**Background**

Small repair shops and vehicle workshops press bearings and bushes in and out and straighten small shafts. Many have no room for a floor-standing press, and no power or air at the bench. They need a hand-operated benchtop hydraulic shop press of the 10 t class. One person works it, for short jobs through the day.

**Goals**

- Press with 10 t (98 kN) on the centre line, with no permanent set in any part.
- Never exceed the rated force by more than 15 %, however hard the user works.
- Take work up to 300 mm wide. Reach work of any height from zero to 270 mm.
- Give at least 130 mm of ram travel.
- Need no more than 450 N at the hand at full force.
- Cover the full travel, unloaded, in no more than 120 hand strokes.
- Hold the force when the user stops, and bring the ram home unaided when released.
- Show the force to a user standing in front.

**Constraints**

- Volume: 2,000 a year.
- Mass: at most 60 kg, so that two people or a shop hoist can set it on the bench.
- Depth at most 500 mm and height at most 1,200 mm.
- Width at most 1,150 mm, with any handle at any point of its movement.
- Fixed to the bench with four M10 bolts.
- Driven by the user's arm alone.
- Used indoors, in damp air and with oily hands.

## Design

## What 10 t does to a bench machine

The ram's reaction must close inside the frame, so that the bench bolts carry none of it. There are four load cases:

- 98.1 kN on the centre line.
- The same force on one loose support plate.
- The piston driven against its stop at full travel.
- The user's push on the handle.

A relief setting of 650 bar raises all four by about 5 %.

## Choosing the layout

| Question | Choice | Alternative | Why it loses |
|---|---|---|---|
| Frame | Closed H-frame | C-frame of two 20 x 120 mm plates | A 150 mm throat gives 98.1 kN x 210 mm = 20.6 kNm. Over a 500 mm column the ram tilts 0.0085 rad, half a degree, and pushes a bearing in askew |
| Ram bore | 45 mm, 617 bar | 40 mm | 98,100 N / 1,257 mm² = 781 bar, above 700 bar hoses |
| Pump plunger | 11 mm | 10 mm | 1.85 ml a stroke needs 129 strokes |
| | | 12 mm | 444 N at the hand before any friction |
| Lever | Swings sideways | Swings forward | With the same 54° swing from upright it needs about 610 mm of depth, even pivoted on the centre line |
| Bed heights | Three, 78 mm apart | Two, 156 mm apart | Work between 143 and 149 mm tall is out of reach |

The uprights stand 340 mm apart. With the ram home, the saddle is 143, 221 or 299 mm above the support plates. The stroke is 150 mm, so the ranges overlap and the top position reaches the plates themselves.

## Head and bed: thin beams made into channels

Four flat uprights, 70 x 6 mm, carry the pull. At a 24 mm pin hole the mean stress is 24,525 N / (46 x 6) mm² = 89 MPa.

The head has two 70 x 10 mm beams. At the end of the ram plate the moment is 49.05 kN x 125 mm = 6.13 kNm. Plain beams would carry 375 MPa, above the 355 MPa yield of S355. Square 15 mm chords inside both edges raise the section modulus to 36,300 mm³, and the stress falls to 169 MPa.

The bed uses the same chords on 80 x 10 mm beams. A point load at mid-span gives 49.05 kN x 205 mm / 45,500 mm³ = 221 MPa; without chords it would be 471 MPa. Two flat spacers keep the beams from twisting.

The bed rests on two 22 mm pins. Each pin end carries 24.5 kN over 9 mm, from upright to beam: 211 MPa.

With only these two, the bed, about 9 kg, would be held by hand while they are moved, and could fall on a hand. A second pair therefore waits in free holes. With the plates off, the bed is shifted one end at a time, by one hole, always with a pin in place below each end; an end that slips drops about 78 mm and can still catch a finger. That stays open: the bed needs grips clear of the pins, which aren't in the model yet. The spacers, 337 mm over their outer faces, also guide the bed sideways between the uprights. As it tilts they have only 340 - √(337² + 40²) = 0.6 mm to spare; shorter ones would leave the level bed too loose.

The loose press plates are 25 mm thick, with vees for shafts. One plate alone under the 42 mm saddle carries 49.05 kN x 38 mm / 6,250 mm³ = 298 MPa. At 20 mm it would carry 466 MPa, and if a plate gives way the work can fly out. S355 would have too little in reserve even at 25 mm, so they are tempered 42CrMo4, which yields at 650 MPa.

## A ram that returns itself

The cylinder is 65 mm outside. Under its outside thread, where about 61.5 mm is left, the hoop stress at the bore is 62 MPa x 3.3 = 205 MPa. It hangs by its M64x2 thread: the lower round nut pushes up on the ram plate, and the upper nut locks it.

The rod is hollow, with a tension spring inside, so the return mechanism stays inside the ram, in oil. The spring screws onto an anchor at each end. A long screw reaches the upper anchor through the gauge port while the spring is slack, then draws it up. The spring is estimated to pull with 230 N at home.

A screwed guide stops the piston at full travel. Bearing bands keep steel off steel, and a felt wiper lets the room below the piston breathe.

## Trading strokes against hand force

The lever's drive pin sits 26 mm from its pivot and swings through 54°, which moves the plunger 23.6 mm. Each stroke delivers 95 mm² x 23.6 mm = 2.24 ml. A full ram stroke needs 239 ml, or 107 hand strokes.

At 620 bar the plunger pushes back with 5.89 kN. With the hand 411 mm from the pivot, the push is 5,890 N x 26 / 411 = 373 N.

The reservoir stands on the pump body and holds about 0.55 litre, filled with 0.5. An inlet and an outlet ball steer the oil. Between strokes the outlet, release and overload balls trap it; a screwed stem holds the release ball shut. The overload ball has a 2 mm seat, so its spring is set to 65 MPa x 3.14 mm² = 204 N.

## Pieces and processes at 2,000 a year

| Pieces | Material | Process | What it asks of the shape |
|---|---|---|---|
| Uprights, head and base ends, ram and pump plates | S355 | Laser-cut; some tapped or rebated | Stock thicknesses |
| Head and bed beams, chords, spacers | S355 | Sawn bar, MIG welded | Seams a torch can reach |
| Base rails | S235 | Sawn bar, welded | Plain lengths |
| Feet, end cap | S235 | Laser-cut and bent | 5 mm inside radius, holes clear of the bend |
| Press plates | 42CrMo4 | Laser-cut | Rounded inside corner |
| Cylinder | 42CrMo4 | Ready-to-hone tube, threaded and honed | Through bore, thread reliefs, seal lead-ins |
| Rod, plunger | 42CrMo4 | Turned and ground; rod chromed, plunger hardened | Grinding reliefs |
| Rod guide, bed and lever pins | 42CrMo4 | Turned | Bar or hollow-bar sizes |
| Cylinder base, nuts, saddle, anchors, gauge parts, retainer, cup, stem | C45 | Turned | Reliefs behind outside threads |
| Pump body, handle socket | Ductile iron | Sand-cast and machined | 1.5° draft, 2 mm stock |
| Reservoir; handle | S235; C45 | Sawn tube | Stock tube |
| Tie rod | C45 | Cut bright bar, threaded | Stock diameter |
| Springs | Spring steel | Coiled | Room for the coils |
| Knob | PA6-GF30 | Injection moulded | Cored wings, draft |
| Grip | NBR | Rubber moulded | Strips off a core pin |

The welded frame and bed are coated separately.

I buy the gauge, 700 bar hose, coupler, seals, bands, balls and fasteners. The gauge has a scale in tonnes.

## Getting the pieces past each other

1. Weld the frame and the bed, and coat each. Swing the bed in aslant; its spacers clear the uprights by only 0.3 mm a side as it turns, and by 1.5 mm once it is level. Fit the four pins, then the feet.
2. Build the ram on the bench: guide, rod with spring, base, draw screw, saddle.
3. Drop the upper round nut in between the left uprights and slide it along the chords. Lower the ram through it, and fit the other nut from below.
4. Fit the gauge and coupler.
5. Fit the pump's valves, tank, plunger and lever. Set the overload valve on the test stand, then bolt the pump on and pin in the handle.
6. Connect the hose, lay on the plates, fill and bleed.

## Check against the brief

- **10 t without permanent set:** to be tested by proof load. The workings above stay below yield, but local peaks in the head are estimated at 255 MPa. The peak at the 4 mm inside corner of a press plate's vee is not in the 298 MPa, and must be worked out before release.
- **Overload within 15 %:** to be tested when set. 650 bar gives 103 kN, 5 % over.
- **Work 300 mm wide:** met, 340 mm.
- **Heights from zero to 270 mm:** met, zero to 299 mm.
- **Travel of 130 mm:** met, 150 mm.
- **Hand force of 450 N:** to be tested. 373 N leaves 77 N for friction.
- **120 strokes:** to be tested. The volumes give 107, which leaves 13 strokes for oil that slips back past the valves.
- **Holding and return:** to be tested, for ball-seat leakage and seal drag.
- **Force shown to the front:** met. A sleeve with right- and left-hand threads clamps the gauge while the dial is held still.
- **Mass of 60 kg:** met at 54.6 kg.
- **Depth and height:** met, 450 and 1,056 mm against 500 and 1,200 mm.
- **Width of 1,150 mm:** met, about 1,033 mm with the lever fully out.
- **Four M10 bench bolts:** met, in 11 mm holes 534 x 386 mm apart.
- **Arm power only:** met; there is no motor.
- **Damp air and oily hands:** to be tested. The frame is painted, but the blackened parts rely on an oil film.
- **2,000 a year:** not costed.

I accept two weak spots. The single-speed pump makes a long approach slow. The handle sinks to its outer stop when let go, so that space must stay free.

Shifting the bed one end at a time must still be tried on a painted frame, as paint and weld distortion can use up the 0.6 mm its spacers have to spare. So the spacers' outer corners, square as drawn, need chamfers, which give room in the tilt without loosening the level bed. No press should be released until the bed shifts freely.

design.py (build123d, millimetres) builds the pieces and their assembly, and ends with product, the parts list, where each made piece names the folder of its shop programs. Its other words: bodies: what moves as one, the first standing still; joins: how the copies of a body hold; joints: a tree, each at 0 in the pose drawn; holds_by: the pair that keeps a setting, or hand, or load; stops: copies that meet at the end of a range; loops: pins that close a linkage; springs: their two ends; order: each copy with the way it comes from, and how far; show: about six seconds of the product at work; stands: false if it is held, hung or bolted down; mounted: what a wall, door or bench holds; along: threaded on before the wire is fixed; in_place: wound, tied or threaded where it sits; yearly: how many are made in a year; spec: the ratings, loads, sizes and flows of such a product; turn: leaves its place by turning; fills: oil, gas, sand, potting or vacuum in a vessel, not drawn. Part 1 of 2:

FILE: design.py
"""Benchtop hydraulic shop press, 10 t: welded frame, spring-return ram, hand pump."""
from math import cos, pi, radians, sin, sqrt, tan

from build123d import *


FORCE = 98100  # N, rated
BAR = 620  # oil pressure at that force; the overload valve opens at 650

# Threads: major diameter, pitch
M6, M8, M10_FINE, M12_FINE, M12_EXTRA_FINE = (6, 1), (8, 1.25), (10, 1), (12, 1.5), (12, 1)
M14_FINE, M16_FINE, M52_FINE, M64_FINE = (14, 1.5), (16, 1.5), (52, 1.5), (64, 2)
G_1_4 = 13.16, 1.337  # ISO 228
NPT_1_4, NPT_3_8 = (13.34, 1.411), (16.77, 1.411)  # ASME B1.20.1, cut by taper taps; each cone is drawn straight, at its size halfway in
TAPER_CORES = {NPT_1_4: 11.4, NPT_3_8: 14.8}
CLEAR_M6, CLEAR_M8, CLEAR_M10 = 6.6, 9, 11
DRILL_POINT = 118
DRAFT, CAST_STOCK, CAST_R = 1.5, 2, 3

# Frame
INSIDE_W, FRAME_H, FRAME_D = 340, 707, 100  # FRAME_D: over the uprights
UPRIGHT_W, UPRIGHT_T, WELD_LAND = 70, 6, 8
PIN_HOLE_D, PIN_HOLE_Z, PIN_HOLE_PITCH, PIN_HOLES = 24, 86, 78, 3
BEAM_H, BEAM_T, END_T = 70, 10, 8
CHORD, CHORD_L = 15, 320  # square bars inside both edges make each beam of head and bed a channel
SLING_HOLE_D, SLING_HOLE_Z = 9, 47
BASE_Z, BASE_H, BASE_T = 5, 45, 4
RAM_PLATE_L, RAM_PLATE_W, RAM_PLATE_T, RAM_PLATE_HOLE = 160, 134, 15, 65
RAM_SEAT_W, RAM_SEAT_H = FRAME_D - 2 * CHORD - 1, 10  # the plate is thicker between the chords
PUMP_PLATE_H, PUMP_PLATE_Z = 70, 222
FOOT_L, FOOT_W, FOOT_H, FOOT_CROP, FOOT_TIP = 450, 38, 42, 32, 11
FOOT_HOLE_X, FOOT_HOLE_Y, FOOT_BOLT_Y, FOOT_BOLT_Z = 23, 193, 24, 27
SHEET_T, BEND_R, CORNER_R = 4, 5, 4
UPRIGHT_X = (INSIDE_W + UPRIGHT_W) / 2
SIDE_X = INSIDE_W / 2 + UPRIGHT_W
UPRIGHT_Z = BASE_Z + WELD_LAND
UPRIGHT_L = FRAME_H - WELD_LAND - UPRIGHT_Z
BEAM_L, BEAM_Z = 2 * (SIDE_X + END_T), FRAME_H - BEAM_H
BASE_L = 2 * (SIDE_X + BASE_T)

# Bed
BED_L, BED_H, BED_T, BED_PLAY = 480, 80, 10, 2
BED_GAP = FRAME_D + BED_PLAY
SPACER_T, SPACER_H, SPACER_PLAY = 10, 40, 3  # keeps the beams from twisting; its outer side has no weld, so the bed swings into the frame
SPACER_X = (INSIDE_W - SPACER_PLAY - SPACER_T) / 2
BED_PIN_D, BED_PIN_L, BED_PIN_CENTRE = 22, 180, 7
CIRCLIP_BORE, CIRCLIP_WIRE, CIRCLIP_GAP, CIRCLIP_AT = 21.7, 2, 15, 20  # DIN 7993 A24; its gap in degrees
CIRCLIP_GROOVE, CIRCLIP_SLOT = 17.6, 2.5  # the ring hangs in it: sunk where the bed bears, and a stop on the upright below
PRESS_PLATE_L, PRESS_PLATE_W, PRESS_PLATE_T = 160, 100, 25
VEE, NOTCH_R, NOTCH_Y = 40, 8, 58
BED_PIN_Z = PIN_HOLE_Z + (PIN_HOLES - 1) * PIN_HOLE_PITCH - (PIN_HOLE_D - BED_PIN_D) / 2
SPARE_PIN_Z = BED_PIN_Z - PIN_HOLE_PITCH  # the second pair waits one hole below the bed's
BED_Z = BED_PIN_Z + BED_PIN_D / 2

# Ram
CYLINDER_D, CYLINDER_L, CYLINDER_Z, CYLINDER_THREAD_L = 65, 235, 592, 90
CAP_H, BEAD_W, BEAD_H, PORT_Z = 45, 8, 1.5, 13
NUT_D, NUT_H, SLOT_W, SLOT_DEPTH, SLOT_R, NUT_SLOTS = 86, 25, 10, 4, 3.2, 6
GUIDE_D, GUIDE_FLANGE, GUIDE_SLOTS = 61, 6, 2
ROD_D, ROD_Z = 40, 518
SADDLE_D, SADDLE_H, SET_SCREW_Z, SET_SCREW_ANGLE = 42, 18, 10, -45
BORE, STROKE, PLAY, CHROME = 45, 150, 0.06, 0.02
SCREW_IN, RELIEF, LEAD_IN, SPIGOT_L, GUIDE_L = 17, 4, 3, 34, 28  # both ends of the cylinder
SEAL_ROOT, SEAL_CORD, SEAL_W, BACKUP_T, SEAL_LAND, STOP_LAND = 39, 3.5, 5.7, 1.5, 3, 6  # O-ring 39 x 3.5
BAND_T, PISTON_BAND_W, GUIDE_BAND_W, BAND_LAND, BAND_PLAY = 1.5, 6.3, 9.7, 2.5, 0.2  # bearing bands keep steel off steel
WIPER_D, WIPER_W, WIPER_AT = 46, 3, -4.5
ROD_RELIEF, ROD_RELIEF_W = 39.4, 3  # the grinding wheel runs out here
SPRING_ROOM, WEB, WRENCH_HOLE, WRENCH_SPAN = 29, 7, 6, 46
STUB_D, STUB_L, STUB_NECK, STUB_NECK_L, STUB_ROOM = 20, 17, 16, 7, 24  # the saddle's spigot
SERRATION_PITCH, SERRATION_DEPTH, SERRATIONS = 5, 0.8, 7
ANCHOR_THREAD, ANCHOR_L, ANCHOR_PILOT, ANCHOR_PILOT_L, ANCHOR_MOUTH = (23, 4), 14, 18, 3, 9  # the spring screws onto it
ANCHOR_SEAT_D, ANCHOR_SEAT_DEPTH = 10.3, 2  # holds the copper ring in
DRAW_SCREW_L = 90  # reaches the upper anchor while the spring is slack
GAUGE_PORT_DEPTH, BLEED_D, BLEED_X = 19, 3, -5.7
GAUGE_PORT_MOUTH, GAUGE_PORT_THROAT, GAUGE_PORT_CONE = 17.8, 16.5, 2.4  # ISO 6149-1, M16 x 1.5
OIL_WAY, PORT_FACE, PORT_SPOT, PIPE_IN, PIPE_THREAD = 4, CYLINDER_D / 2 - 1.5, 20, 9, 11.5
CAP_Z = CYLINDER_Z + CYLINDER_L
ROD_GROUND, PISTON_GROUND = ROD_D - PLAY - 2 * CHROME, BORE - BAND_PLAY - 2 * CHROME
PISTON_BAND_ROOT, GUIDE_BAND_ROOT = BORE - PLAY - 2 * BAND_T, ROD_D + 2 * BAND_T
ROD_L = CAP_Z - SPIGOT_L - ROD_Z
PISTON_AT = CYLINDER_Z + GUIDE_L + STROKE - ROD_Z
PISTON_SEAL_AT, PISTON_BAND_AT = PISTON_AT + STOP_LAND, ROD_L - BAND_LAND - PISTON_BAND_W
CAP_SEAL_AT = SEAL_LAND - SPIGOT_L
CAP_ROOF = CAP_H - GAUGE_PORT_DEPTH - WEB
LOW_ANCHOR_Z, HIGH_ANCHOR_Z = ROD_Z + STUB_ROOM + WEB, CAP_Z + CAP_ROOF

# Gauge
FITTING_AF, FITTING_HEX, FITTING_NECK, FITTING_L = 22, 8, 10, 50
FITTING_STUD, FITTING_GROOVE, FITTING_GROOVE_W, FITTING_RING = 12.5, 13.8, 2.5, (13.3, 2.2)  # ISO 6149-2, M16 x 1.5
FITTING_THREAD, FITTING_NOSE, FITTING_NOSE_L, FITTING_RECESS, FITTING_RECESS_L = 14, 11, 4, 5.5, 3
CONNECTOR_AF, CONNECTOR_L = 30, 29
CONNECTOR_RELIEF, CONNECTOR_RELIEF_W, GAUGE_WASHER = 13.5, 3, 1.5
GAUGE_STUD, GAUGE_SPIGOT, GAUGE_SPIGOT_L = 11, 5, 2  # EN 837-1, G1/4 B
GAUGE_D, GAUGE_FRONT, GAUGE_BACK, GAUGE_RISE, DIAL_D, DIAL_SINK = 106, 27, 15, 68, 92, 7
FITTING_Z = CAP_Z + CAP_H
GAUGE_Z = FITTING_Z + FITTING_L + GAUGE_WASHER + GAUGE_STUD + GAUGE_RISE
CONNECTOR_Z = GAUGE_Z - GAUGE_RISE - 1 - CONNECTOR_L

# Pump: its origin is on the reservoir's axis, at the top of the body
PUMP_Z, STAND_OFF = 292, 37
BLOCK_LEFT, BLOCK_RIGHT, BLOCK_TOP, BLOCK_BOTTOM, BLOCK_W = -30, 32, -10, -62, 48
RIM_D, RIM_H = 58, 17
FLANGE_L, FLANGE_H, FLANGE_T, FLANGE_SEAT = 100, 67, 9, 6.5
PUMP_BOLTS = [(-39, -13), (39, 10 - FLANGE_H)]  # y, z: one high and one low, to take the lever's moment both ways
BARREL_D, BARREL_FACE, BARREL_DEPTH = 28, 51, 52
PIVOT_X, PIVOT_Z, LUG_TOP, LUG_BOTTOM = 77, -50, -45, -64
LUG_R, LUG_W, LUG_ROOT_W, NOSE_FROM, NOSE_TO = 10, 14, 24, 9, 12
VALVE_X, VALVE_Z, VALVE_BOSS_D, RELEASE_Y = -12, -36, 24, -47
PORT_SEAT, PORT_BOSS_D, PORT_DEPTH = -64, 28, 14.5
OVERLOAD_Y, SEAT_D, OVERLOAD_SEAT_D = 56, 3.5, 2
RETURN_HOLES = [(VALVE_X + 2.5, -15.5), (VALVE_X, 13.5)]  # the first lies aside, where the release ball cannot cover it
OUTLET_ROOM, INLET_ROOM, RELEASE_ROOM, OVERLOAD_ROOM = (11, 31), (6.5, 50), (8, 37), (10.5, 43.5)  # diameter, depth
INLET_BALL, OUTLET_BALL, RELEASE_BALL, OVERLOAD_BALL, BALL_LIFT = 5, 9, 7, 3.5, 1.5
RETAINER_HEAD, RETAINER_HEAD_T, RETAINER_L, RETAINER_RELIEF, RETAINER_KEY = 14, 2.5, 10, 1.5, 4
RETAINER_NOSE, RETAINER_NOSE_L, RETAINER_POCKET, RETAINER_FLOOR, RETAINER_SLOT, RETAINER_SLOT_DEPTH = 9, 2.5, 6.5, 3, 3, 2
CUP_D, CUP_T, CUP_PILOT, CUP_L, CUP_DIMPLE = 9, 3, 6, 8, 3
BOLT_SPOT, BARREL_SPOT, OUTLET_SPOT = 18, 24, 30  # spot faces
LINK_D, LINK_DEPTH, OVERLOAD_THREAD = 5.5, BARREL_FACE - VALVE_X - 1, 21
FILTER_D, FILTER_L, FILTER_IN = 8, 16, 5
TANK_D, TANK_WALL = 50, 2
GROOVE_OUT, GROOVE_IN, GROOVE_DEPTH, TANK_CORD = 50.4, 42, 7, 2.5  # the tube stands on iron, round an O-ring 42 x 2.5
TIE_IN, TIE_HOLE, TIE_THREAD = 11, 15.5, 20
END_CAP_W, END_CAP_NOSE_W, END_CAP_NOSE, END_CAP_H, END_CAP_BOLT_Z, FILLER_Y = 80, 60, 31, 36, 24, 16.5
PUMP_X = SIDE_X + END_T + STAND_OFF
RETAINER_Z = PORT_SEAT + PORT_DEPTH
END_CAP_Z = BEAM_Z - PUMP_Z
TANK_L = END_CAP_Z + GROOVE_DEPTH
TIE_L = TIE_IN + END_CAP_Z + SHEET_T + 9

# Lever and plunger
LEAN, SWING, CRANK = 9, 54, 26  # the handle's lean as it stands, its whole swing, pin to pin
SOCKET_W, SOCKET_FRONT, SOCKET_TOP, SOCKET_BOTTOM, HANDLE_X = 28, -21, 47, -16, 15
FORK_W, FORK_FLOOR, FORK_STEP, FORK_R = 16, 1.5, 15, 6.5
LEVER_PIN_D, LEVER_PIN_L, LEVER_PIN_HEAD, LEVER_PIN_HEAD_T = 10, 33, 13, 2
E_CLIP_GROOVE, E_CLIP_T, E_CLIP_SLOT, E_CLIP_AT = 8, 1, 1.05, SOCKET_W + 1.5  # DIN 6799, size 8
PLUNGER_D, PLUNGER_L, PLUNGER_HEAD_D, PLUNGER_HEAD_L, PLUNGER_HEAD_W = 11, 50, 22, 23, 13
PLUNGER_ROOT, PLUNGER_CORD, PLUNGER_SEAL_W, PLUNGER_LAND = 8, 1.8, 4, 3  # O-ring 8 x 1.8
HANDLE_D, HANDLE_WALL, HANDLE_L = 20, 5, 440
HANDLE_SEAT, HANDLE_IN, HANDLE_PIN_AT, HANDLE_PIN_HOLE, HANDLE_PIN_L = 20.2, 30, 8, 3.5, 26
GRIP_D, GRIP_BELLY, GRIP_BORE, GRIP_L, GRIP_END, GRIP_FLARE = 24, 27, 19, 98, 3, 12
CRANK_X, CRANK_Z = -CRANK * sin(radians(SWING / 2)), CRANK * cos(radians(SWING / 2))
PLUNGER_Z, PLUNGER_GROUND = PIVOT_Z + 24.5, PLUNGER_D - 0.04
YOKE_AT, YOKE_W, YOKE_L = PIVOT_X + CRANK_X - BARREL_FACE, 10.2, 14
PLUNGER_OUT = -CRANK_X - CRANK * sin(radians(SWING / 2 - LEAN))
HEEL = LUG_R + 2  # the fork's floor lies flat on the lug's milled nose at full swing

# Release valve
STEM_NOSE, STEM_TIP, STEM_THREAD_AT, STEM_NECK_AT, STEM_L, STEM_PIN_AT = 5, 4, 15.5, 24.5, 51, 40
STEM_D, STEM_ROOT, STEM_CORD, STEM_SEAL_AT, STEM_SEAL_W = 8, 5.5, 1.5, 6, 2  # O-ring 5.5 x 1.5
STEM_NECK, STEM_NECK_L, STEM_TRAVEL, STOP_X = 6, 6, 2, VALVE_X + 4.7  # a pin beside the neck ends the opening
STEM_MOUTH, STEM_MOUTH_L, STEM_TAPPED, STEM_BORE_AT = 10.5, 7, 18, 20  # its hole in the body
KNOB_L, KNOB_W, KNOB_T, KNOB_HUB, KNOB_H, KNOB_WALL, KNOB_LEAN = 46, 13, 10, 16, 19, 2.5, 12
SPRING_PIN, SPRING_PIN_L = 3, 16  # ISO 8752
KNOB_PIN_AT = KNOB_T - KNOB_WALL - STEM_L + STEM_PIN_AT

# Hose
HOSE_D, HOSE_BORE, FERRULE_D, FERRULE_L, HOSE_GRIP = 13, 5, 18, 29, 24
COUPLER_L, COLLAR_AT, COLLAR_D, PLUG_L, HOSE_END_L = 52, 27, 22, 77, 40
GUARD_WIRE, GUARD_PITCH, GUARD_TURNS, GUARD_CLOSED = 2, 8.5, 13, 4
HOSE_BENDS = [((PUMP_X + VALVE_X, 0, 151), 34), ((348, 10, 92), 53), ((444, 45, 143), 58), ((470, 75, 308), 95),
              ((288, 62, 742), 88), ((197, 0, CAP_Z + PORT_Z), 34)]  # each bend's corner, and how far before it the bend starts


def point_length(d):
    """Length of a drill's point."""
    return d / 2 / tan(radians(DRILL_POINT / 2))


def core(thread):
    """The tapping size of a thread."""
    return TAPER_CORES.get(thread, round(thread[0] - thread[1], 1))


def relief(thread):
    """Diameter of the groove in which an outside thread ends."""
    return thread[0] - 1.6 * thread[1]


def ball_rise(ball, hole):
    """From the rim of a hole to the centre of the ball that lies on it."""
    return sqrt(ball**2 - hole**2) / 2


def ball_depth(room, seat, ball):
    """From a valve drilling's mouth to the centre of its seated ball."""
    return room[1] + point_length(room[0] - seat) - ball_rise(ball, seat)


INLET_BALL_Z = PORT_SEAT + ball_depth(INLET_ROOM, SEAT_D, INLET_BALL)
OUTLET_BALL_Z = PORT_SEAT + ball_depth(OUTLET_ROOM, INLET_ROOM[0], OUTLET_BALL)
RELEASE_BALL_Y = RELEASE_Y + ball_depth(RELEASE_ROOM, OIL_WAY, RELEASE_BALL)
OVERLOAD_BALL_Y = OVERLOAD_Y - ball_depth(OVERLOAD_ROOM, OVERLOAD_SEAT_D, OVERLOAD_BALL)
CUP_Y = OVERLOAD_BALL_Y + OVERLOAD_BALL / sqrt(2) - CUP_DIMPLE / 2
STEM_Y = RELEASE_BALL_Y - RELEASE_BALL / 2
STOP_Y = STEM_Y - STEM_NECK_AT - STEM_TRAVEL - SPRING_PIN / 2
STEM_LEAD_IN = (core(M10_FINE) - STEM_D) / 2 / tan(radians(30))
OUTLET_LIFT = OUTLET_BALL_Z - ball_rise(OUTLET_BALL, RETAINER_POCKET) - RETAINER_Z - RETAINER_L

# Springs: wire, outside diameter
RETURN_COIL, INLET_COIL, OUTLET_COIL, OVERLOAD_COIL = (3.5, 27), (0.25, 4), (0.5, 6), (1.8, 10)
RETURN_ENDS = LOW_ANCHOR_Z + ANCHOR_L, HIGH_ANCHOR_Z - ANCHOR_L
INLET_ENDS = (OUTLET_BALL_Z + ball_rise(OUTLET_BALL, INLET_COIL[1] - 2 * INLET_COIL[0]),
              INLET_BALL_Z - ball_rise(INLET_BALL, INLET_COIL[1] - 2 * INLET_COIL[0]))
OUTLET_ENDS = RETAINER_Z + RETAINER_FLOOR, OUTLET_BALL_Z - ball_rise(OUTLET_BALL, OUTLET_COIL[1] - 2 * OUTLET_COIL[0])
OVERLOAD_ENDS = CUP_Y + CUP_T, CUP_Y + CUP_T + 22

UP, DOWN = (Align.CENTER, Align.CENTER, Align.MIN), (Align.CENTER, Align.CENTER, Align.MAX)
SIDES = (-1, 1)
TO_RIGHT, TO_LEFT, TO_FRONT, TO_BACK, TO_FLOOR = Rot(0, 90, 0), Rot(0, -90, 0), Rot(90, 0, 0), Rot(-90, 0, 0), Rot(180, 0, 0)


# ---- Features that several pieces share

def turned(*points):
    """A solid of revolution about z from (diameter, z) points."""
    with BuildPart() as solid:
        with BuildSketch(Plane.XZ):
            outline = [(0, points[0][1]), *[(d / 2, z) for d, z in points if d], (0, points[-1][1])]
            with BuildLine():
                Polyline(outline, close=True)
            make_face()
        revolve(axis=Axis.Z)
    return solid.part


def ring(outside, inside, height, z=0):
    with BuildPart() as solid:
        with BuildSketch(Plane.XY.offset(z)):
            Circle(outside / 2)
            Circle(inside / 2, mode=Mode.SUBTRACT)
        extrude(amount=height)
    return solid.part


def hexagon(flats, height, z=0):
    """A hexagon with its corners chamfered at 30 degrees."""
    over = 1.2 * flats
    drop = (over - flats) / 2 * tan(radians(30))
    with BuildPart() as solid:
        with BuildSketch(Plane.XY.offset(z)):
            RegularPolygon(flats / 2, 6, major_radius=False)
        extrude(amount=height)
        add(turned((flats - 0.4, z), (over, z + drop), (over, z + height - drop), (flats - 0.4, z + height)), mode=Mode.INTERSECT)
    return solid.part


def drilled(d, depth):
    """A drilled hole with its point, down from z = 0."""
    return turned((0, -depth - point_length(d)), (d, -depth), (d, 0))


def tapped(thread, depth):
    """A blind tapped hole, drilled two pitches deeper than its thread."""
    d, pitch = thread
    return drilled(core(thread), depth + 2 * pitch) + turned((d, -depth), (d, 0))


def spanner_slots(d, height, count):
    with BuildPart() as slots:
        with BuildSketch(), PolarLocations(d / 2, count):
            RectangleRounded(2 * SLOT_DEPTH, SLOT_W, SLOT_R)
        extrude(amount=height, both=True)
    return slots.part


def angle_section(width, height, length):
    """Bent sheet along y: one leg lies toward +x, the other stands."""
    with BuildPart() as angle:
        with BuildSketch(Plane.XZ) as section:
            Polygon((0, 0), (width, 0), (width, SHEET_T), (SHEET_T, SHEET_T), (SHEET_T, height), (0, height), align=None)
            fillet(section.vertices().sort_by_distance((SHEET_T, SHEET_T))[0], BEND_R)
            fillet(section.vertices().sort_by_distance((0, 0))[0], BEND_R + SHEET_T)
        extrude(amount=length / 2, both=True)
    return angle.part


def coil(size, ends):
    wire, outside = size
    return ring(outside, outside - 2 * wire, ends[1] - ends[0])


# ---- Frame and bed

def make_upright():
    with BuildPart() as upright:
        with BuildSketch():
            Rectangle(UPRIGHT_W, UPRIGHT_L, align=(Align.CENTER, Align.MIN))
            with Locations([(0, PIN_HOLE_Z - UPRIGHT_Z + i * PIN_HOLE_PITCH) for i in range(PIN_HOLES)]):
                Circle(PIN_HOLE_D / 2, mode=Mode.SUBTRACT)
        extrude(amount=UPRIGHT_T)
    return upright.part


def make_top_beam():
    with BuildPart() as beam:
        Box(BEAM_L, BEAM_T, BEAM_H)
    return beam.part


def make_chord():
    with BuildPart() as chord:
        Box(CHORD_L, CHORD, CHORD)
    return chord.part


def make_head_end():
    with BuildPart() as end:
        with BuildSketch():
            Rectangle(FRAME_D, BEAM_H, align=(Align.CENTER, Align.MIN))
            with Locations((0, SLING_HOLE_Z)):
                Circle(SLING_HOLE_D / 2, mode=Mode.SUBTRACT)
            with Locations((0, END_CAP_BOLT_Z)):  # tapped for the pump
                Circle(M8[0] / 2, mode=Mode.SUBTRACT)
        extrude(amount=END_T)
    return end.part


def make_ram_plate():
    with BuildPart() as plate:
        with BuildSketch():
            Rectangle(RAM_PLATE_L, RAM_PLATE_W)
        extrude(amount=RAM_PLATE_T)
        Box(RAM_PLATE_L, RAM_SEAT_W, RAM_PLATE_T + RAM_SEAT_H, align=UP)
        Hole(RAM_PLATE_HOLE / 2)
    return plate.part


def make_base_rail():
    with BuildPart() as rail:
        Box(BASE_L, BASE_T, BASE_H)
    return rail.part


def make_base_end():
    with BuildPart() as end:
        with BuildSketch():
            Rectangle(FRAME_D, BASE_H, align=(Align.CENTER, Align.MIN))
            with Locations([(s * FOOT_BOLT_Y, FOOT_BOLT_Z - BASE_Z) for s in SIDES]):
                Circle(CLEAR_M10 / 2, mode=Mode.SUBTRACT)
        extrude(amount=BASE_T)
    return end.part


def make_pump_plate():
    with BuildPart() as plate:
        with BuildSketch():
            Rectangle(FRAME_D, PUMP_PLATE_H, align=(Align.CENTER, Align.MIN))
            with Locations([(y, PUMP_Z + z - PUMP_PLATE_Z) for y, z in PUMP_BOLTS]):  # tapped
                Circle(M8[0] / 2, mode=Mode.SUBTRACT)
        extrude(amount=END_T)
    return plate.part


def make_foot():
    with BuildPart() as foot:
        add(angle_section(FOOT_W, FOOT_H, FOOT_L))
        fillet(foot.edges().filter_by(Axis.Z).group_by(Axis.X)[-1], CORNER_R)
        with BuildSketch(Plane.YZ):  # cropped ends
            Polygon((FOOT_L / 2, FOOT_TIP), (FOOT_L / 2, FOOT_H), (FOOT_L / 2 - FOOT_CROP, FOOT_H), align=None)
            mirror(about=Plane.YZ)
        extrude(amount=SHEET_T, both=True, mode=Mode.SUBTRACT)
        with Locations([(FOOT_HOLE_X, s * FOOT_HOLE_Y, 0) for s in SIDES]):  # for M10 bench bolts
            Hole(CLEAR_M10 / 2)
        with Locations([Pos(0, s * FOOT_BOLT_Y, FOOT_BOLT_Z) * TO_RIGHT for s in SIDES]):
            Hole(CLEAR_M10 / 2)
    return foot.part


def make_bed_beam():
    with BuildPart() as beam:
        Box(BED_L, BED_T, BED_H)
    return beam.part


def make_bed_spacer():
    with BuildPart() as spacer:
        Box(BED_GAP, SPACER_T, SPACER_H)
    return spacer.part


def make_bed_pin():
    with BuildPart() as pin:
        Cylinder(BED_PIN_D / 2, BED_PIN_L, align=UP)
        chamfer(pin.edges().filter_by(GeomType.CIRCLE), 2)
        with BuildSketch(Plane.XZ), Locations((BED_PIN_D / 2, CIRCLIP_AT)):  # round-bottomed groove
            SlotOverall(BED_PIN_D - CIRCLIP_GROOVE, CIRCLIP_SLOT)
        revolve(axis=Axis.Z, mode=Mode.SUBTRACT)
        Cone(BED_PIN_CENTRE / 2, 0, BED_PIN_CENTRE / 2, align=UP, mode=Mode.SUBTRACT)
    return pin.part


def make_press_plate():
    with BuildPart() as plate:
        with BuildSketch() as outline:
            Rectangle(PRESS_PLATE_W, PRESS_PLATE_L, align=(Align.MIN, Align.CENTER))
            RegularPolygon(VEE, 4, mode=Mode.SUBTRACT)
            fillet([v for v in outline.vertices() if v.X > 1], CORNER_R)
            with Locations((0, -NOTCH_Y)):
                Circle(NOTCH_R, mode=Mode.SUBTRACT)
        extrude(amount=PRESS_PLATE_T)
    return plate.part


# ---- Ram

def make_cylinder():
    outer, inner, shoulder = M64_FINE[0], M52_FINE[0], CYLINDER_THREAD_L + RELIEF
    step = SCREW_IN + RELIEF
    mouth = turned((inner, 0), (inner, SCREW_IN), (inner + 0.5, SCREW_IN), (inner + 0.5, step), (BORE + 2, step), (BORE, step + LEAD_IN))
    with BuildPart() as cylinder:
        add(turned((outer - 3, 0), (outer, 1.5), (outer, shoulder), (CYLINDER_D, shoulder + 1), (CYLINDER_D, CYLINDER_L)))
        Hole(BORE / 2)
        with Locations(Pos(), Pos(0, 0, CYLINDER_L) * TO_FLOOR):  # thread, relief and the seal's lead-in
            add(mouth, mode=Mode.SUBTRACT)
    return cylinder.part


def make_cylinder_base():
    thread, spigot, r = M52_FINE[0], BORE - PLAY, CYLINDER_D / 2
    with BuildPart() as base:  # screwed into the cylinder
        add(turned((spigot - 1, -SPIGOT_L), (spigot, 1 - SPIGOT_L), (spigot, -SCREW_IN), (thread - 2, -SCREW_IN), (thread, 1 - SCREW_IN),
                   (thread, 0), (CYLINDER_D, 0), (CYLINDER_D, CAP_H - 1), (CYLINDER_D - 2, CAP_H)))
        with BuildSketch(Plane.XZ):  # bead
            with BuildLine():
                bead = ThreePointArc((r, PORT_Z - BEAD_W / 2), (r + BEAD_H, PORT_Z), (r, PORT_Z + BEAD_W / 2))
                Line(bead @ 1, bead @ 0)
            make_face()
        revolve(axis=Axis.Z)
        add(ring(thread, relief(M52_FINE), RELIEF, -RELIEF), mode=Mode.SUBTRACT)
        add(ring(BORE, SEAL_ROOT, SEAL_W, CAP_SEAL_AT), mode=Mode.SUBTRACT)
        add(turned((SPRING_ROOM, -SPIGOT_L), (SPRING_ROOM, CAP_ROOF)), mode=Mode.SUBTRACT)
        Hole(CLEAR_M6 / 2)
        with Locations((0, 0, CAP_H)):  # gauge port with its O-ring's cone; the spring's draw screw goes in through it
            CounterBoreHole(core(M16_FINE) / 2, M16_FINE[0] / 2, FITTING_STUD + 2.5, GAUGE_PORT_DEPTH)
            add(turned((core(M16_FINE), -GAUGE_PORT_CONE - 1), (GAUGE_PORT_THROAT, -GAUGE_PORT_CONE), (GAUGE_PORT_MOUTH, 0)), mode=Mode.SUBTRACT)
            with GridLocations(0, WRENCH_SPAN, 1, 2):  # for a pin wrench
                add(drilled(WRENCH_HOLE, WRENCH_HOLE), mode=Mode.SUBTRACT)
        with Locations((BLEED_X, 0)):
            Hole(BLEED_D / 2)
        with Locations(Pos(PORT_FACE, 0, PORT_Z) * TO_RIGHT):  # hose port, 1/4 NPT, in a spot face
            Cylinder(PORT_SPOT / 2, 5, align=UP, mode=Mode.SUBTRACT)
            add([tapped(NPT_1_4, PIPE_THREAD), drilled(OIL_WAY, PORT_FACE)], mode=Mode.SUBTRACT)
    return base.part


def make_rod():
    rod, piston = ROD_GROUND, PISTON_GROUND
    with BuildPart() as part:
        add(turned((rod - 2, 0), (rod, 2), (rod, PISTON_AT), (piston, PISTON_AT), (piston, ROD_L - 1), (piston - 1, ROD_L)))
        add(ring(ROD_D, ROD_RELIEF, ROD_RELIEF_W, PISTON_AT - ROD_RELIEF_W), mode=Mode.SUBTRACT)
        add([ring(BORE, SEAL_ROOT, SEAL_W, PISTON_SEAL_AT), ring(BORE, PISTON_BAND_ROOT, PISTON_BAND_W, PISTON_BAND_AT)], mode=Mode.SUBTRACT)
        Cylinder(STUB_D / 2, STUB_ROOM, align=UP, mode=Mode.SUBTRACT)
        Cylinder(ANCHOR_SEAT_D / 2, STUB_ROOM + ANCHOR_SEAT_DEPTH, align=UP, mode=Mode.SUBTRACT)
        add(turned((SPRING_ROOM, STUB_ROOM + WEB), (SPRING_ROOM, ROD_L)), mode=Mode.SUBTRACT)
        Hole(CLEAR_M6 / 2)
        with Locations(Pos(0, 0, SET_SCREW_Z) * TO_RIGHT):
            Cylinder(M6[0] / 2, ROD_D, align=UP, mode=Mode.SUBTRACT)
    return part.part


def make_rod_guide():
    thread, nose = M52_FINE[0], BORE - PLAY
    with BuildPart() as guide:  # its nose centres it in the honed bore and stops the piston
        add(turned((GUIDE_D - 2, -GUIDE_FLANGE), (GUIDE_D, 1 - GUIDE_FLANGE), (GUIDE_D, 0), (thread, 0), (thread, SCREW_IN - 1), (thread - 2, SCREW_IN),
                   (nose, SCREW_IN), (nose, GUIDE_L - 0.5), (nose - 0.6, GUIDE_L)))
        add(ring(thread, relief(M52_FINE), RELIEF), mode=Mode.SUBTRACT)
        Hole((ROD_D + BAND_PLAY) / 2)
        add([ring(GUIDE_BAND_ROOT, ROD_D, GUIDE_BAND_W), ring(WIPER_D, ROD_D, WIPER_W, WIPER_AT)], mode=Mode.SUBTRACT)
        add(spanner_slots(GUIDE_D, GUIDE_FLANGE, GUIDE_SLOTS), mode=Mode.SUBTRACT)
    return guide.part


def make_round_nut():
    with BuildPart() as nut:
        Cylinder(NUT_D / 2, NUT_H, align=UP)
        chamfer(nut.edges().filter_by(GeomType.CIRCLE), 1.5)
        Hole(M64_FINE[0] / 2)
        add(spanner_slots(NUT_D, NUT_H, NUT_SLOTS), mode=Mode.SUBTRACT)
    return nut.part


def saddle_blank():
    stub = STUB_D - 0.2
    with BuildPart() as saddle:
        add(turned((SADDLE_D - 2, -SADDLE_H), (SADDLE_D, 1 - SADDLE_H), (SADDLE_D, -1), (SADDLE_D - 2, 0), (stub, 0), (stub, STUB_L - 1), (stub - 2, STUB_L)))
        add(ring(STUB_D, STUB_NECK, STUB_NECK_L, SET_SCREW_Z - STUB_NECK_L / 2), mode=Mode.SUBTRACT)
    return saddle.part


def make_saddle():
    with BuildPart() as saddle:
        add(saddle_blank())
        with BuildSketch(Plane.XZ, Plane.YZ):  # serrations, both ways
            with Locations((0, -SADDLE_H)), GridLocations(SERRATION_PITCH, 0, SERRATIONS, 1):
                RegularPolygon(SERRATION_DEPTH, 4)
        extrude(amount=SADDLE_D, both=True, mode=Mode.SUBTRACT)
    return saddle.part


def make_spring_anchor():
    crest, top = ANCHOR_THREAD[0], ANCHOR_L + ANCHOR_PILOT_L
    with BuildPart() as anchor:
        add(turned((crest - 2, 0), (crest, 1), (crest, ANCHOR_L), (ANCHOR_PILOT, ANCHOR_L), (ANCHOR_PILOT, top - 1), (ANCHOR_PILOT - 2, top)))
        with Locations(TO_FLOOR):  # tapped; the wide mouth catches the screw
            CounterSinkHole(M6[0] / 2, ANCHOR_MOUTH / 2, counter_sink_angle=90)
    return anchor.part


def make_return_spring():
    return coil(RETURN_COIL, RETURN_ENDS)  # the working turns; three more at each end, screwed onto an anchor, are left off


def make_gauge_fitting():
    stud, tip, nose_at = M16_FINE[0], G_1_4[0], FITTING_L - FITTING_NOSE_L
    neck_end = nose_at - FITTING_THREAD
    with BuildPart() as fitting:  # its upper thread is G1/4 left-hand
        add(turned((stud - 2, -FITTING_STUD), (stud, 1 - FITTING_STUD), (stud, 0), (FITTING_NECK, 0), (FITTING_NECK, neck_end),
                   (tip, neck_end), (tip, nose_at - 1), (FITTING_NOSE, nose_at), (FITTING_NOSE, FITTING_L)))
        add(ring(stud, FITTING_GROOVE, FITTING_GROOVE_W, -FITTING_GROOVE_W), mode=Mode.SUBTRACT)
        add(hexagon(FITTING_AF, FITTING_HEX))
        Hole(OIL_WAY / 2)
        with Locations((0, 0, FITTING_L)):  # room for the gauge's spigot, EN 837-1
            add(drilled(FITTING_RECESS, FITTING_RECESS_L), mode=Mode.SUBTRACT)
    return fitting.part


def make_gauge_connector():
    """A clamping sleeve after DIN 16283, G1/4 left-hand below and right-hand above: it draws the gauge down while the dial is held to the front."""
    with BuildPart() as connector:
        add(hexagon(CONNECTOR_AF, CONNECTOR_L))
        Hole(G_1_4[0] / 2)
        with Locations((0, 0, CONNECTOR_L / 2)):
            Cylinder(CONNECTOR_RELIEF / 2, CONNECTOR_RELIEF_W, mode=Mode.SUBTRACT)
    return connector.part


# ---- Pump

def pump_casting():
    """The pump body as cast, parted on y = 0."""
    with BuildPart() as half:
        with BuildSketch():  # valve block
            with Locations((BLOCK_LEFT, BLOCK_BOTTOM)):
                RectangleRounded(BLOCK_RIGHT - BLOCK_LEFT, BLOCK_TOP - BLOCK_BOTTOM, 5, align=Align.MIN)
        extrude(amount=BLOCK_W / 2, taper=DRAFT)
        fillet(half.edges().group_by(Axis.Z)[-1], CAST_R)
        with BuildSketch():  # foot
            with Locations((-STAND_OFF - CAST_STOCK - 1, -FLANGE_H)):
                RectangleRounded(FLANGE_T + CAST_STOCK + 1, FLANGE_H + CAST_STOCK + 1, 2, align=Align.MIN)
        extrude(amount=FLANGE_L / 2, taper=DRAFT)
        with BuildSketch() as lug:  # with the nose that stops the lever
            with BuildLine():
                eye = CenterArc((PIVOT_X, PIVOT_Z), LUG_R, -SWING, SWING + 100)
                nose = [eye.arc_center + Vector(HEEL + CAST_STOCK, -along).rotate(Axis.Z, -SWING) for along in (NOSE_TO, NOSE_FROM)]
                Polyline(eye @ 1, (BARREL_FACE, LUG_TOP), (BLOCK_RIGHT - 12, LUG_TOP), (BLOCK_RIGHT - 12, LUG_BOTTOM), *nose, eye @ 0)
            make_face()
        extrude(amount=LUG_W / 2, taper=DRAFT)
        with BuildSketch():  # the lug's root is wider than the fork
            add(lug.sketch)
            split(bisect_by=Plane.YZ.offset(BARREL_FACE), keep=Keep.BOTTOM)
        extrude(amount=LUG_ROOT_W / 2, taper=DRAFT)
    with BuildPart() as casting:
        add(turned((0, -RIM_H - 1), (RIM_D, -RIM_H), (RIM_D, 2 * CAST_STOCK)))  # rim for the reservoir
        split(bisect_by=Plane.XZ)
        split(bisect_by=Plane.XY.offset(CAST_STOCK + 1).rotated((DRAFT, 0, 0)), keep=Keep.BOTTOM)
        add(TO_FRONT * half.part)
        mirror(about=Plane.XZ)
        with Locations(Pos(0, 0, PLUNGER_Z) * TO_RIGHT):
            add(turned((BARREL_D, 0), (BARREL_D, BARREL_FACE + 1.5), (0, BARREL_FACE + CAST_STOCK + 0.5)))
        fillet(casting.edges().sort_by_distance((BLOCK_RIGHT, BARREL_D / 2, PLUNGER_Z))[0], CAST_R)
        with Locations((VALVE_X, 0)):  # boss for the hose
            add(turned((0, PORT_SEAT - CAST_STOCK - 0.5), (PORT_BOSS_D, PORT_SEAT - 1.5), (PORT_BOSS_D, VALVE_Z)))
        for end in RELEASE_Y, OVERLOAD_Y:
            with Locations(Pos(VALVE_X, 0, VALVE_Z) * TO_BACK):
                add(turned((VALVE_BOSS_D, 0), (VALVE_BOSS_D - 2 * abs(end) * tan(radians(DRAFT)), end)))
        fillet([casting.edges().filter_by(GeomType.CIRCLE).sort_by_distance((VALVE_X, s * BLOCK_W / 2, VALVE_Z))[0] for s in SIDES], CAST_R)
    return casting.part


def make_pump_body():
    with BuildPart() as body:
        add(pump_casting())
        split(bisect_by=Plane.XY, keep=Keep.BOTTOM)
        split(bisect_by=Plane.YZ.offset(-STAND_OFF))
        with Locations([Pos(FLANGE_SEAT - STAND_OFF, y, z) * TO_RIGHT for y, z in PUMP_BOLTS]):
            Cylinder(BOLT_SPOT / 2, FLANGE_T, align=UP, mode=Mode.SUBTRACT)
            Hole(CLEAR_M8 / 2, FLANGE_T)
        with Locations(Pos(PIVOT_X, 0, PIVOT_Z) * TO_FRONT):
            Hole(LEVER_PIN_D / 2)
        with Locations(Pos(PIVOT_X, 0, PIVOT_Z) * Rot(0, SWING, 0) * Pos(HEEL, 0, 0) * TO_RIGHT):  # stop face
            Box(4 * NOSE_TO, LUG_ROOT_W, 2 * CAST_STOCK, align=UP, mode=Mode.SUBTRACT)
        # The drillings
        add(ring(GROOVE_OUT, GROOVE_IN, -GROOVE_DEPTH), mode=Mode.SUBTRACT)
        CounterBoreHole(core(M8) / 2, M8[0] / 2, TIE_IN + 2, TIE_HOLE)  # flat-bottomed, to keep the wall over the plunger's bore
        with Locations((VALVE_X, 0)):  # intake
            add([drilled(FILTER_D, FILTER_IN + 1), drilled(SEAT_D, -INLET_BALL_Z)], mode=Mode.SUBTRACT)
        with Locations(RETURN_HOLES):  # back from the release and overload valves
            add(drilled(SEAT_D, -VALVE_Z), mode=Mode.SUBTRACT)
        with Locations(Pos(BARREL_FACE, 0, PLUNGER_Z) * TO_RIGHT):  # plunger bore, open to the room between the check balls
            Cylinder(BARREL_SPOT / 2, CAST_STOCK + 1, align=UP, mode=Mode.SUBTRACT)
            Cone(PLUNGER_D / 2, PLUNGER_D / 2 + 1, 1, align=DOWN, mode=Mode.SUBTRACT)
            add([drilled(PLUNGER_D, BARREL_DEPTH), drilled(LINK_D, LINK_DEPTH)], mode=Mode.SUBTRACT)
        with Locations(Pos(VALVE_X, 0, PORT_SEAT) * TO_FLOOR):  # hose port, 3/8 NPT; behind it the retainer's thread and both check valves
            Cylinder(OUTLET_SPOT / 2, CAST_STOCK + 1, align=UP, mode=Mode.SUBTRACT)
            CounterBoreHole(core(NPT_3_8) / 2, NPT_3_8[0] / 2, PIPE_THREAD, PORT_DEPTH)
            add([tapped(M12_EXTRA_FINE, PORT_DEPTH + RETAINER_L), drilled(*OUTLET_ROOM), drilled(*INLET_ROOM)], mode=Mode.SUBTRACT)
        with Locations(Pos(VALVE_X, RELEASE_Y, VALVE_Z) * TO_FRONT):
            add([drilled(STEM_MOUTH, STEM_MOUTH_L), tapped(M10_FINE, STEM_TAPPED), drilled(*RELEASE_ROOM), drilled(OIL_WAY, -RELEASE_Y)], mode=Mode.SUBTRACT)
            add(turned((STEM_D, -STEM_BORE_AT - STEM_LEAD_IN), (core(M10_FINE), -STEM_BORE_AT)), mode=Mode.SUBTRACT)  # the O-ring's lead-in
        with Locations((STOP_X, STOP_Y, VALVE_Z)):
            Hole(SPRING_PIN / 2)
        with Locations(Pos(VALVE_X, OVERLOAD_Y, VALVE_Z) * TO_BACK):
            add([tapped(M12_FINE, OVERLOAD_THREAD), drilled(*OVERLOAD_ROOM), drilled(OVERLOAD_SEAT_D, OVERLOAD_Y)], mode=Mode.SUBTRACT)
    return body.part


def make_reservoir():
    with BuildPart() as tube:
        add(ring(TANK_D, TANK_D - 2 * TANK_WALL, TANK_L))
        chamfer(tube.edges().group_by(Axis.Z)[0].sort_by(SortBy.RADIUS)[0], 0.6)  # lead-in for the O-ring
    return tube.part


def make_end_cap():
    heel = BEND_R + 2 * SHEET_T - STAND_OFF
    with BuildPart() as cap:
        add(Pos(-STAND_OFF, 0) * angle_section(STAND_OFF + END_CAP_NOSE, END_CAP_H, END_CAP_W))
        fillet(cap.edges().filter_by(Axis.X).group_by(Axis.Z)[-1], CORNER_R)
        with BuildSketch():  # the lid narrows to its nose
            Polygon((heel, END_CAP_W / 2), (END_CAP_NOSE, END_CAP_NOSE_W / 2), (END_CAP_NOSE, END_CAP_W / 2), align=None)
            mirror(about=Plane.XZ)
        extrude(amount=SHEET_T, both=True, mode=Mode.SUBTRACT)
        Hole(8.5 / 2)
        with Locations((0, FILLER_Y)):  # tapped for the filler screw
            Hole(M10_FINE[0] / 2)
        with Locations(Pos(0, 0, END_CAP_BOLT_Z) * TO_RIGHT):
            Hole(CLEAR_M10 / 2)
    return cap.part


def make_tie_rod():
    with BuildPart() as rod:  # threaded at both ends
        Cylinder(M8[0] / 2, TIE_L, align=UP)
    return rod.part


def plunger_blank():
    shank, head = PLUNGER_GROUND, PLUNGER_HEAD_D
    with BuildPart() as plunger:
        add(turned((shank - 1, -PLUNGER_L), (shank, 1 - PLUNGER_L), (shank, 0), (head, 0), (head, PLUNGER_HEAD_L - 3), (head - 6, PLUNGER_HEAD_L)))
        add(ring(PLUNGER_D, PLUNGER_ROOT, PLUNGER_SEAL_W, PLUNGER_LAND - PLUNGER_L), mode=Mode.SUBTRACT)
        add(ring(PLUNGER_D, PLUNGER_D - 1, 2, -2), mode=Mode.SUBTRACT)  # grinding relief
    return plunger.part


def make_plunger():
    head = PLUNGER_HEAD_D
    with BuildPart() as plunger:
        add(plunger_blank())
        with Locations([(0, s * (PLUNGER_HEAD_W + head) / 2) for s in SIDES]):
            Box(head, head, PLUNGER_HEAD_L, align=UP, mode=Mode.SUBTRACT)
        with BuildSketch(Plane.XZ):  # the drive pin rises and falls in this slot
            with Locations((0, YOKE_AT)):
                SlotOverall(YOKE_L, YOKE_W)
        extrude(amount=head, both=True, mode=Mode.SUBTRACT)
    return plunger.part


def socket_casting():
    """The handle socket as cast, parted on y = 0, with its origin on the pivot."""
    top = SOCKET_TOP + CAST_STOCK
    with BuildPart() as half:
        with BuildSketch() as side:
            with Locations((SOCKET_FRONT, SOCKET_BOTTOM)):
                Rectangle(2 * SOCKET_W, top - SOCKET_BOTTOM, align=Align.MIN)
            fillet(side.vertices().sort_by_distance((SOCKET_FRONT, SOCKET_BOTTOM))[0], 6)
        extrude(amount=SOCKET_W / 2, taper=DRAFT)
    with BuildPart() as casting:
        add(TO_FRONT * half.part)
        mirror(about=Plane.XZ)
        with BuildSketch():  # round back
            with Locations((HANDLE_X, 0)):
                Circle(SOCKET_W / 2)
                Rectangle(2 * SOCKET_W, SOCKET_W, align=(Align.MAX, Align.CENTER))
        extrude(amount=top, both=True, mode=Mode.INTERSECT)
    return casting.part


def make_handle_socket():
    with BuildPart() as socket:
        add(socket_casting())
        split(bisect_by=Plane.XY.offset(SOCKET_TOP), keep=Keep.BOTTOM)
        with BuildSketch(Plane.XZ):  # fork for the lug and the plunger
            Polygon((SOCKET_FRONT, SOCKET_BOTTOM), (HEEL, SOCKET_BOTTOM), (HEEL, FORK_STEP), (FORK_FLOOR, FORK_STEP),
                    (FORK_FLOOR, SOCKET_TOP), (SOCKET_FRONT, SOCKET_TOP), align=None)
        fork = extrude(amount=FORK_W / 2, both=True, mode=Mode.PRIVATE)
        add(fork.fillet(FORK_R, fork.edges().filter_by(Axis.X).group_by(Axis.Z)[1]), mode=Mode.SUBTRACT)
        with Locations([Pos(x, -SOCKET_W / 2, z) * TO_FRONT for x, z in ((0, 0), (CRANK_X, CRANK_Z))]):
            CounterSinkHole(LEVER_PIN_D / 2, LEVER_PIN_D / 2 + 0.5, counter_sink_angle=90)
        with Locations((HANDLE_X, 0, SOCKET_TOP)):  # a plain seat takes the handle's bending
            Hole(HANDLE_SEAT / 2, HANDLE_IN)
        with Locations(Pos(HANDLE_X, 0, SOCKET_TOP - HANDLE_IN + HANDLE_PIN_AT) * TO_RIGHT):  # a pin in line with the push keeps it in
            Hole(SPRING_PIN / 2)
    return socket.part


def make_lever_pin():
    shank = LEVER_PIN_D - 2 * PLAY  # hardened and not ground
    with BuildPart() as pin:
        add(turned((LEVER_PIN_HEAD - 1, -LEVER_PIN_HEAD_T), (LEVER_PIN_HEAD, 0.5 - LEVER_PIN_HEAD_T), (LEVER_PIN_HEAD, 0),
                   (shank, 0), (shank, LEVER_PIN_L - 1), (shank - 1, LEVER_PIN_L)))
        add(ring(LEVER_PIN_D, E_CLIP_GROOVE, E_CLIP_SLOT, E_CLIP_AT), mode=Mode.SUBTRACT)
    return pin.part


def handle_blank():
    with BuildPart() as handle:
        Cylinder(HANDLE_D / 2, HANDLE_L, align=UP)
        chamfer(handle.edges().filter_by(GeomType.CIRCLE), 1)
        Hole(HANDLE_D / 2 - HANDLE_WALL)
    return handle.part


def make_handle():
    with BuildPart() as handle:
        add(handle_blank())
        with Locations(Pos(0, 0, HANDLE_PIN_AT) * TO_RIGHT):
            Hole(HANDLE_PIN_HOLE / 2)
    return handle.part


def make_grip():
    with BuildPart() as grip:
        with BuildSketch(Plane.XZ) as section:
            with BuildLine():
                belly = ThreePointArc((GRIP_D / 2, 0), (GRIP_BELLY / 2, GRIP_L / 2), (GRIP_D / 2 + 0.5, GRIP_L - GRIP_FLARE))
                flare = Line(belly @ 1, (GRIP_BELLY / 2 - 0.5, GRIP_L))
                Polyline(flare @ 1, (0, GRIP_L), (0, 0), belly @ 0)
            make_face()
            fillet(section.vertices().sort_by_distance(flare @ 1)[0], 1)
        revolve(axis=Axis.Z)
        Cylinder(GRIP_BORE / 2, GRIP_L - GRIP_END, align=UP, mode=Mode.SUBTRACT)  # stretches over the tube
    return grip.part


def stem_blank():
    shank, thread = STEM_D - 0.1, M10_FINE[0]
    with BuildPart() as stem:
        add(turned((STEM_NOSE, 0), (STEM_NOSE, STEM_TIP - 1.5), (shank, STEM_TIP), (shank, STEM_THREAD_AT), (thread, STEM_THREAD_AT + 1),
                   (thread, STEM_NECK_AT), (shank, STEM_NECK_AT), (shank, STEM_L - 0.5), (shank - 1, STEM_L)))
        add([ring(STEM_D, STEM_ROOT, STEM_SEAL_W, STEM_SEAL_AT), ring(STEM_D, STEM_NECK, STEM_NECK_L, STEM_NECK_AT)], mode=Mode.SUBTRACT)
    return stem.part


def make_release_stem():
    with BuildPart() as stem:
        add(stem_blank())
        with Locations(Pos(0, 0, STEM_PIN_AT) * TO_RIGHT):
            Hole(SPRING_PIN / 2)
    return stem.part


def knob_moulding():
    """The release knob as moulded, parted at z = 0 behind its wings."""
    with BuildPart() as knob:
        with BuildSketch():
            SlotOverall(KNOB_L, KNOB_W, rotation=90)
        extrude(amount=KNOB_T, taper=DRAFT)
        fillet(knob.edges().group_by(Axis.Z)[-1], 2)
        with BuildSketch(), GridLocations(0, (KNOB_L + KNOB_HUB + 1) / 2 - KNOB_WALL, 1, 2):  # the wings are cored from behind
            SlotOverall((KNOB_L - KNOB_HUB - 1) / 2 - KNOB_WALL, KNOB_W - 2 * KNOB_WALL, rotation=90)
        extrude(amount=KNOB_T - KNOB_WALL, taper=DRAFT, mode=Mode.SUBTRACT)
        add(turned((KNOB_HUB - 0.5, KNOB_T - KNOB_H), (KNOB_HUB, 0), (KNOB_HUB - 0.5, KNOB_T - 1), (KNOB_HUB - 2.5, KNOB_T)))
        add(turned((STEM_D + 0.4, KNOB_T - KNOB_H), (STEM_D + 0.1, KNOB_T - KNOB_WALL)), mode=Mode.SUBTRACT)
    return knob.part


def make_release_knob():
    with BuildPart() as knob:
        add(knob_moulding())
        with Locations(Pos(0, 0, KNOB_PIN_AT) * TO_RIGHT):
            Hole(SPRING_PIN / 2)
    return knob.part


def make_ball_cup():
    with BuildPart() as cup:
        add(turned((CUP_D - 3, 0), (CUP_D, 1.5), (CUP_D, CUP_T), (CUP_PILOT, CUP_T), (CUP_PILOT, CUP_L - 0.5), (CUP_PILOT - 1, CUP_L)))
        Cone(CUP_DIMPLE / 2, 0, CUP_DIMPLE / 2, align=UP, mode=Mode.SUBTRACT)
    return cup.part


def retainer_blank():
    thread, nose_at = M12_EXTRA_FINE[0], RETAINER_L - RETAINER_NOSE_L
    with BuildPart() as retainer:
        add(turned((RETAINER_HEAD, -RETAINER_HEAD_T), (RETAINER_HEAD, 0), (thread, 0), (thread, nose_at - 0.7), (thread - 1.4, nose_at),
                   (RETAINER_NOSE, nose_at), (RETAINER_NOSE, RETAINER_L)))
        add(ring(thread, relief(M12_EXTRA_FINE), RETAINER_RELIEF), mode=Mode.SUBTRACT)
        with Locations((0, 0, RETAINER_L)):
            CounterBoreHole(RETAINER_KEY / 2, RETAINER_POCKET / 2, RETAINER_L - RETAINER_FLOOR)
    return retainer.part

def make_valve_retainer():
    with BuildPart() as retainer:  # shuts both check valves in: its pocket seats the outlet spring and its rim stops the ball
        add(retainer_blank())
        with Locations((0, 0, RETAINER_L)):  # oil passes the stopped ball here
            Box(RETAINER_HEAD, RETAINER_SLOT, RETAINER_SLOT_DEPTH, align=DOWN, mode=Mode.SUBTRACT)
        with BuildSketch():  # for the key and the oil
            RegularPolygon((RETAINER_KEY + PLAY) / 2, 6, major_radius=False)
        extrude(amount=RETAINER_FLOOR, both=True, mode=Mode.SUBTRACT)
    return retainer.part


def make_inlet_spring():
    return coil(INLET_COIL, INLET_ENDS)


def make_outlet_spring():
    return coil(OUTLET_COIL, OUTLET_ENDS)


def make_overload_spring():
    return coil(OVERLOAD_COIL, OVERLOAD_ENDS)


# ---- Bought parts

def make_bolt(d, length, flats, head):
    with BuildPart() as bolt:
        add(hexagon(flats, head))
        Cylinder(d / 2, length, align=DOWN)
    return bolt.part


def make_nut(d, flats, height):
    with BuildPart() as nut:
        add(hexagon(flats, height))
        Hole(d / 2)
    return nut.part


def make_socket_screw(d, length, key, head=0):
    """A cap screw, or without a head a set screw or plug."""
    with BuildPart() as screw:
        Cylinder(d / 2, length, align=DOWN)
        chamfer(screw.edges().sort_by(Axis.Z)[0], 0.6)
        if head:
            Cylinder(head / 2, d, align=UP)
        with BuildSketch(screw.faces().sort_by(Axis.Z)[-1]):
            RegularPolygon(key / 2, 6, major_radius=False)
        extrude(amount=-3.3, mode=Mode.SUBTRACT)
    return screw.part


def make_split_ring(outside, inside, height, gap, scarf=0):
    """A lock washer or E-clip, or with its cut slanted by scarf a back-up ring or bearing band."""
    with BuildPart() as part:
        add(ring(outside, inside, height))
        with Locations((outside / 2, 0, height / 2)):
            Box(outside, gap, 4 * height, rotation=(scarf, 0, 0), mode=Mode.SUBTRACT)
    return part.part


def make_backup_ring(outside, inside):
    return make_split_ring(outside, inside, BACKUP_T, 0.1, scarf=68)  # the oil presses the scarf shut


def make_band(inside, groove):
    return make_split_ring(inside + 2 * BAND_T, inside, groove - 0.2, 2, scarf=45)  # oil and air pass its gap


def make_spring_pin(length):
    with BuildPart() as pin:
        Cylinder(SPRING_PIN / 2, length)
        chamfer(pin.edges().filter_by(GeomType.CIRCLE), 0.6, 0.3)
        Hole(SPRING_PIN / 2 - 0.6)
        with Locations((0, -SPRING_PIN / 2)):
            Box(0.36, SPRING_PIN, length, mode=Mode.SUBTRACT)
    return pin.part


def make_circlip():
    with BuildPart() as clip:
        Torus((CIRCLIP_BORE + CIRCLIP_WIRE) / 2, CIRCLIP_WIRE / 2, major_angle=360 - CIRCLIP_GAP, align=None)
    return clip.part


def make_o_ring(bore, cord):
    with BuildPart() as seal:
        Torus((bore + cord) / 2, cord / 2)
    return seal.part


def make_ball(d):
    with BuildPart() as ball:
        Sphere(d / 2)
    return ball.part


def make_filter():
    with BuildPart() as thimble:  # its gauze is drawn as holes
        Cylinder(FILTER_D / 2 + 0.05, FILTER_L, align=UP)
        Cylinder(FILTER_D / 2 - 1, FILTER_L - 1, align=UP, mode=Mode.SUBTRACT)
        with Locations([Pos(0, 0, FILTER_L - 6) * way for way in (TO_RIGHT, TO_FRONT)]):
            Hole(SEAT_D / 2)
    return thimble.part
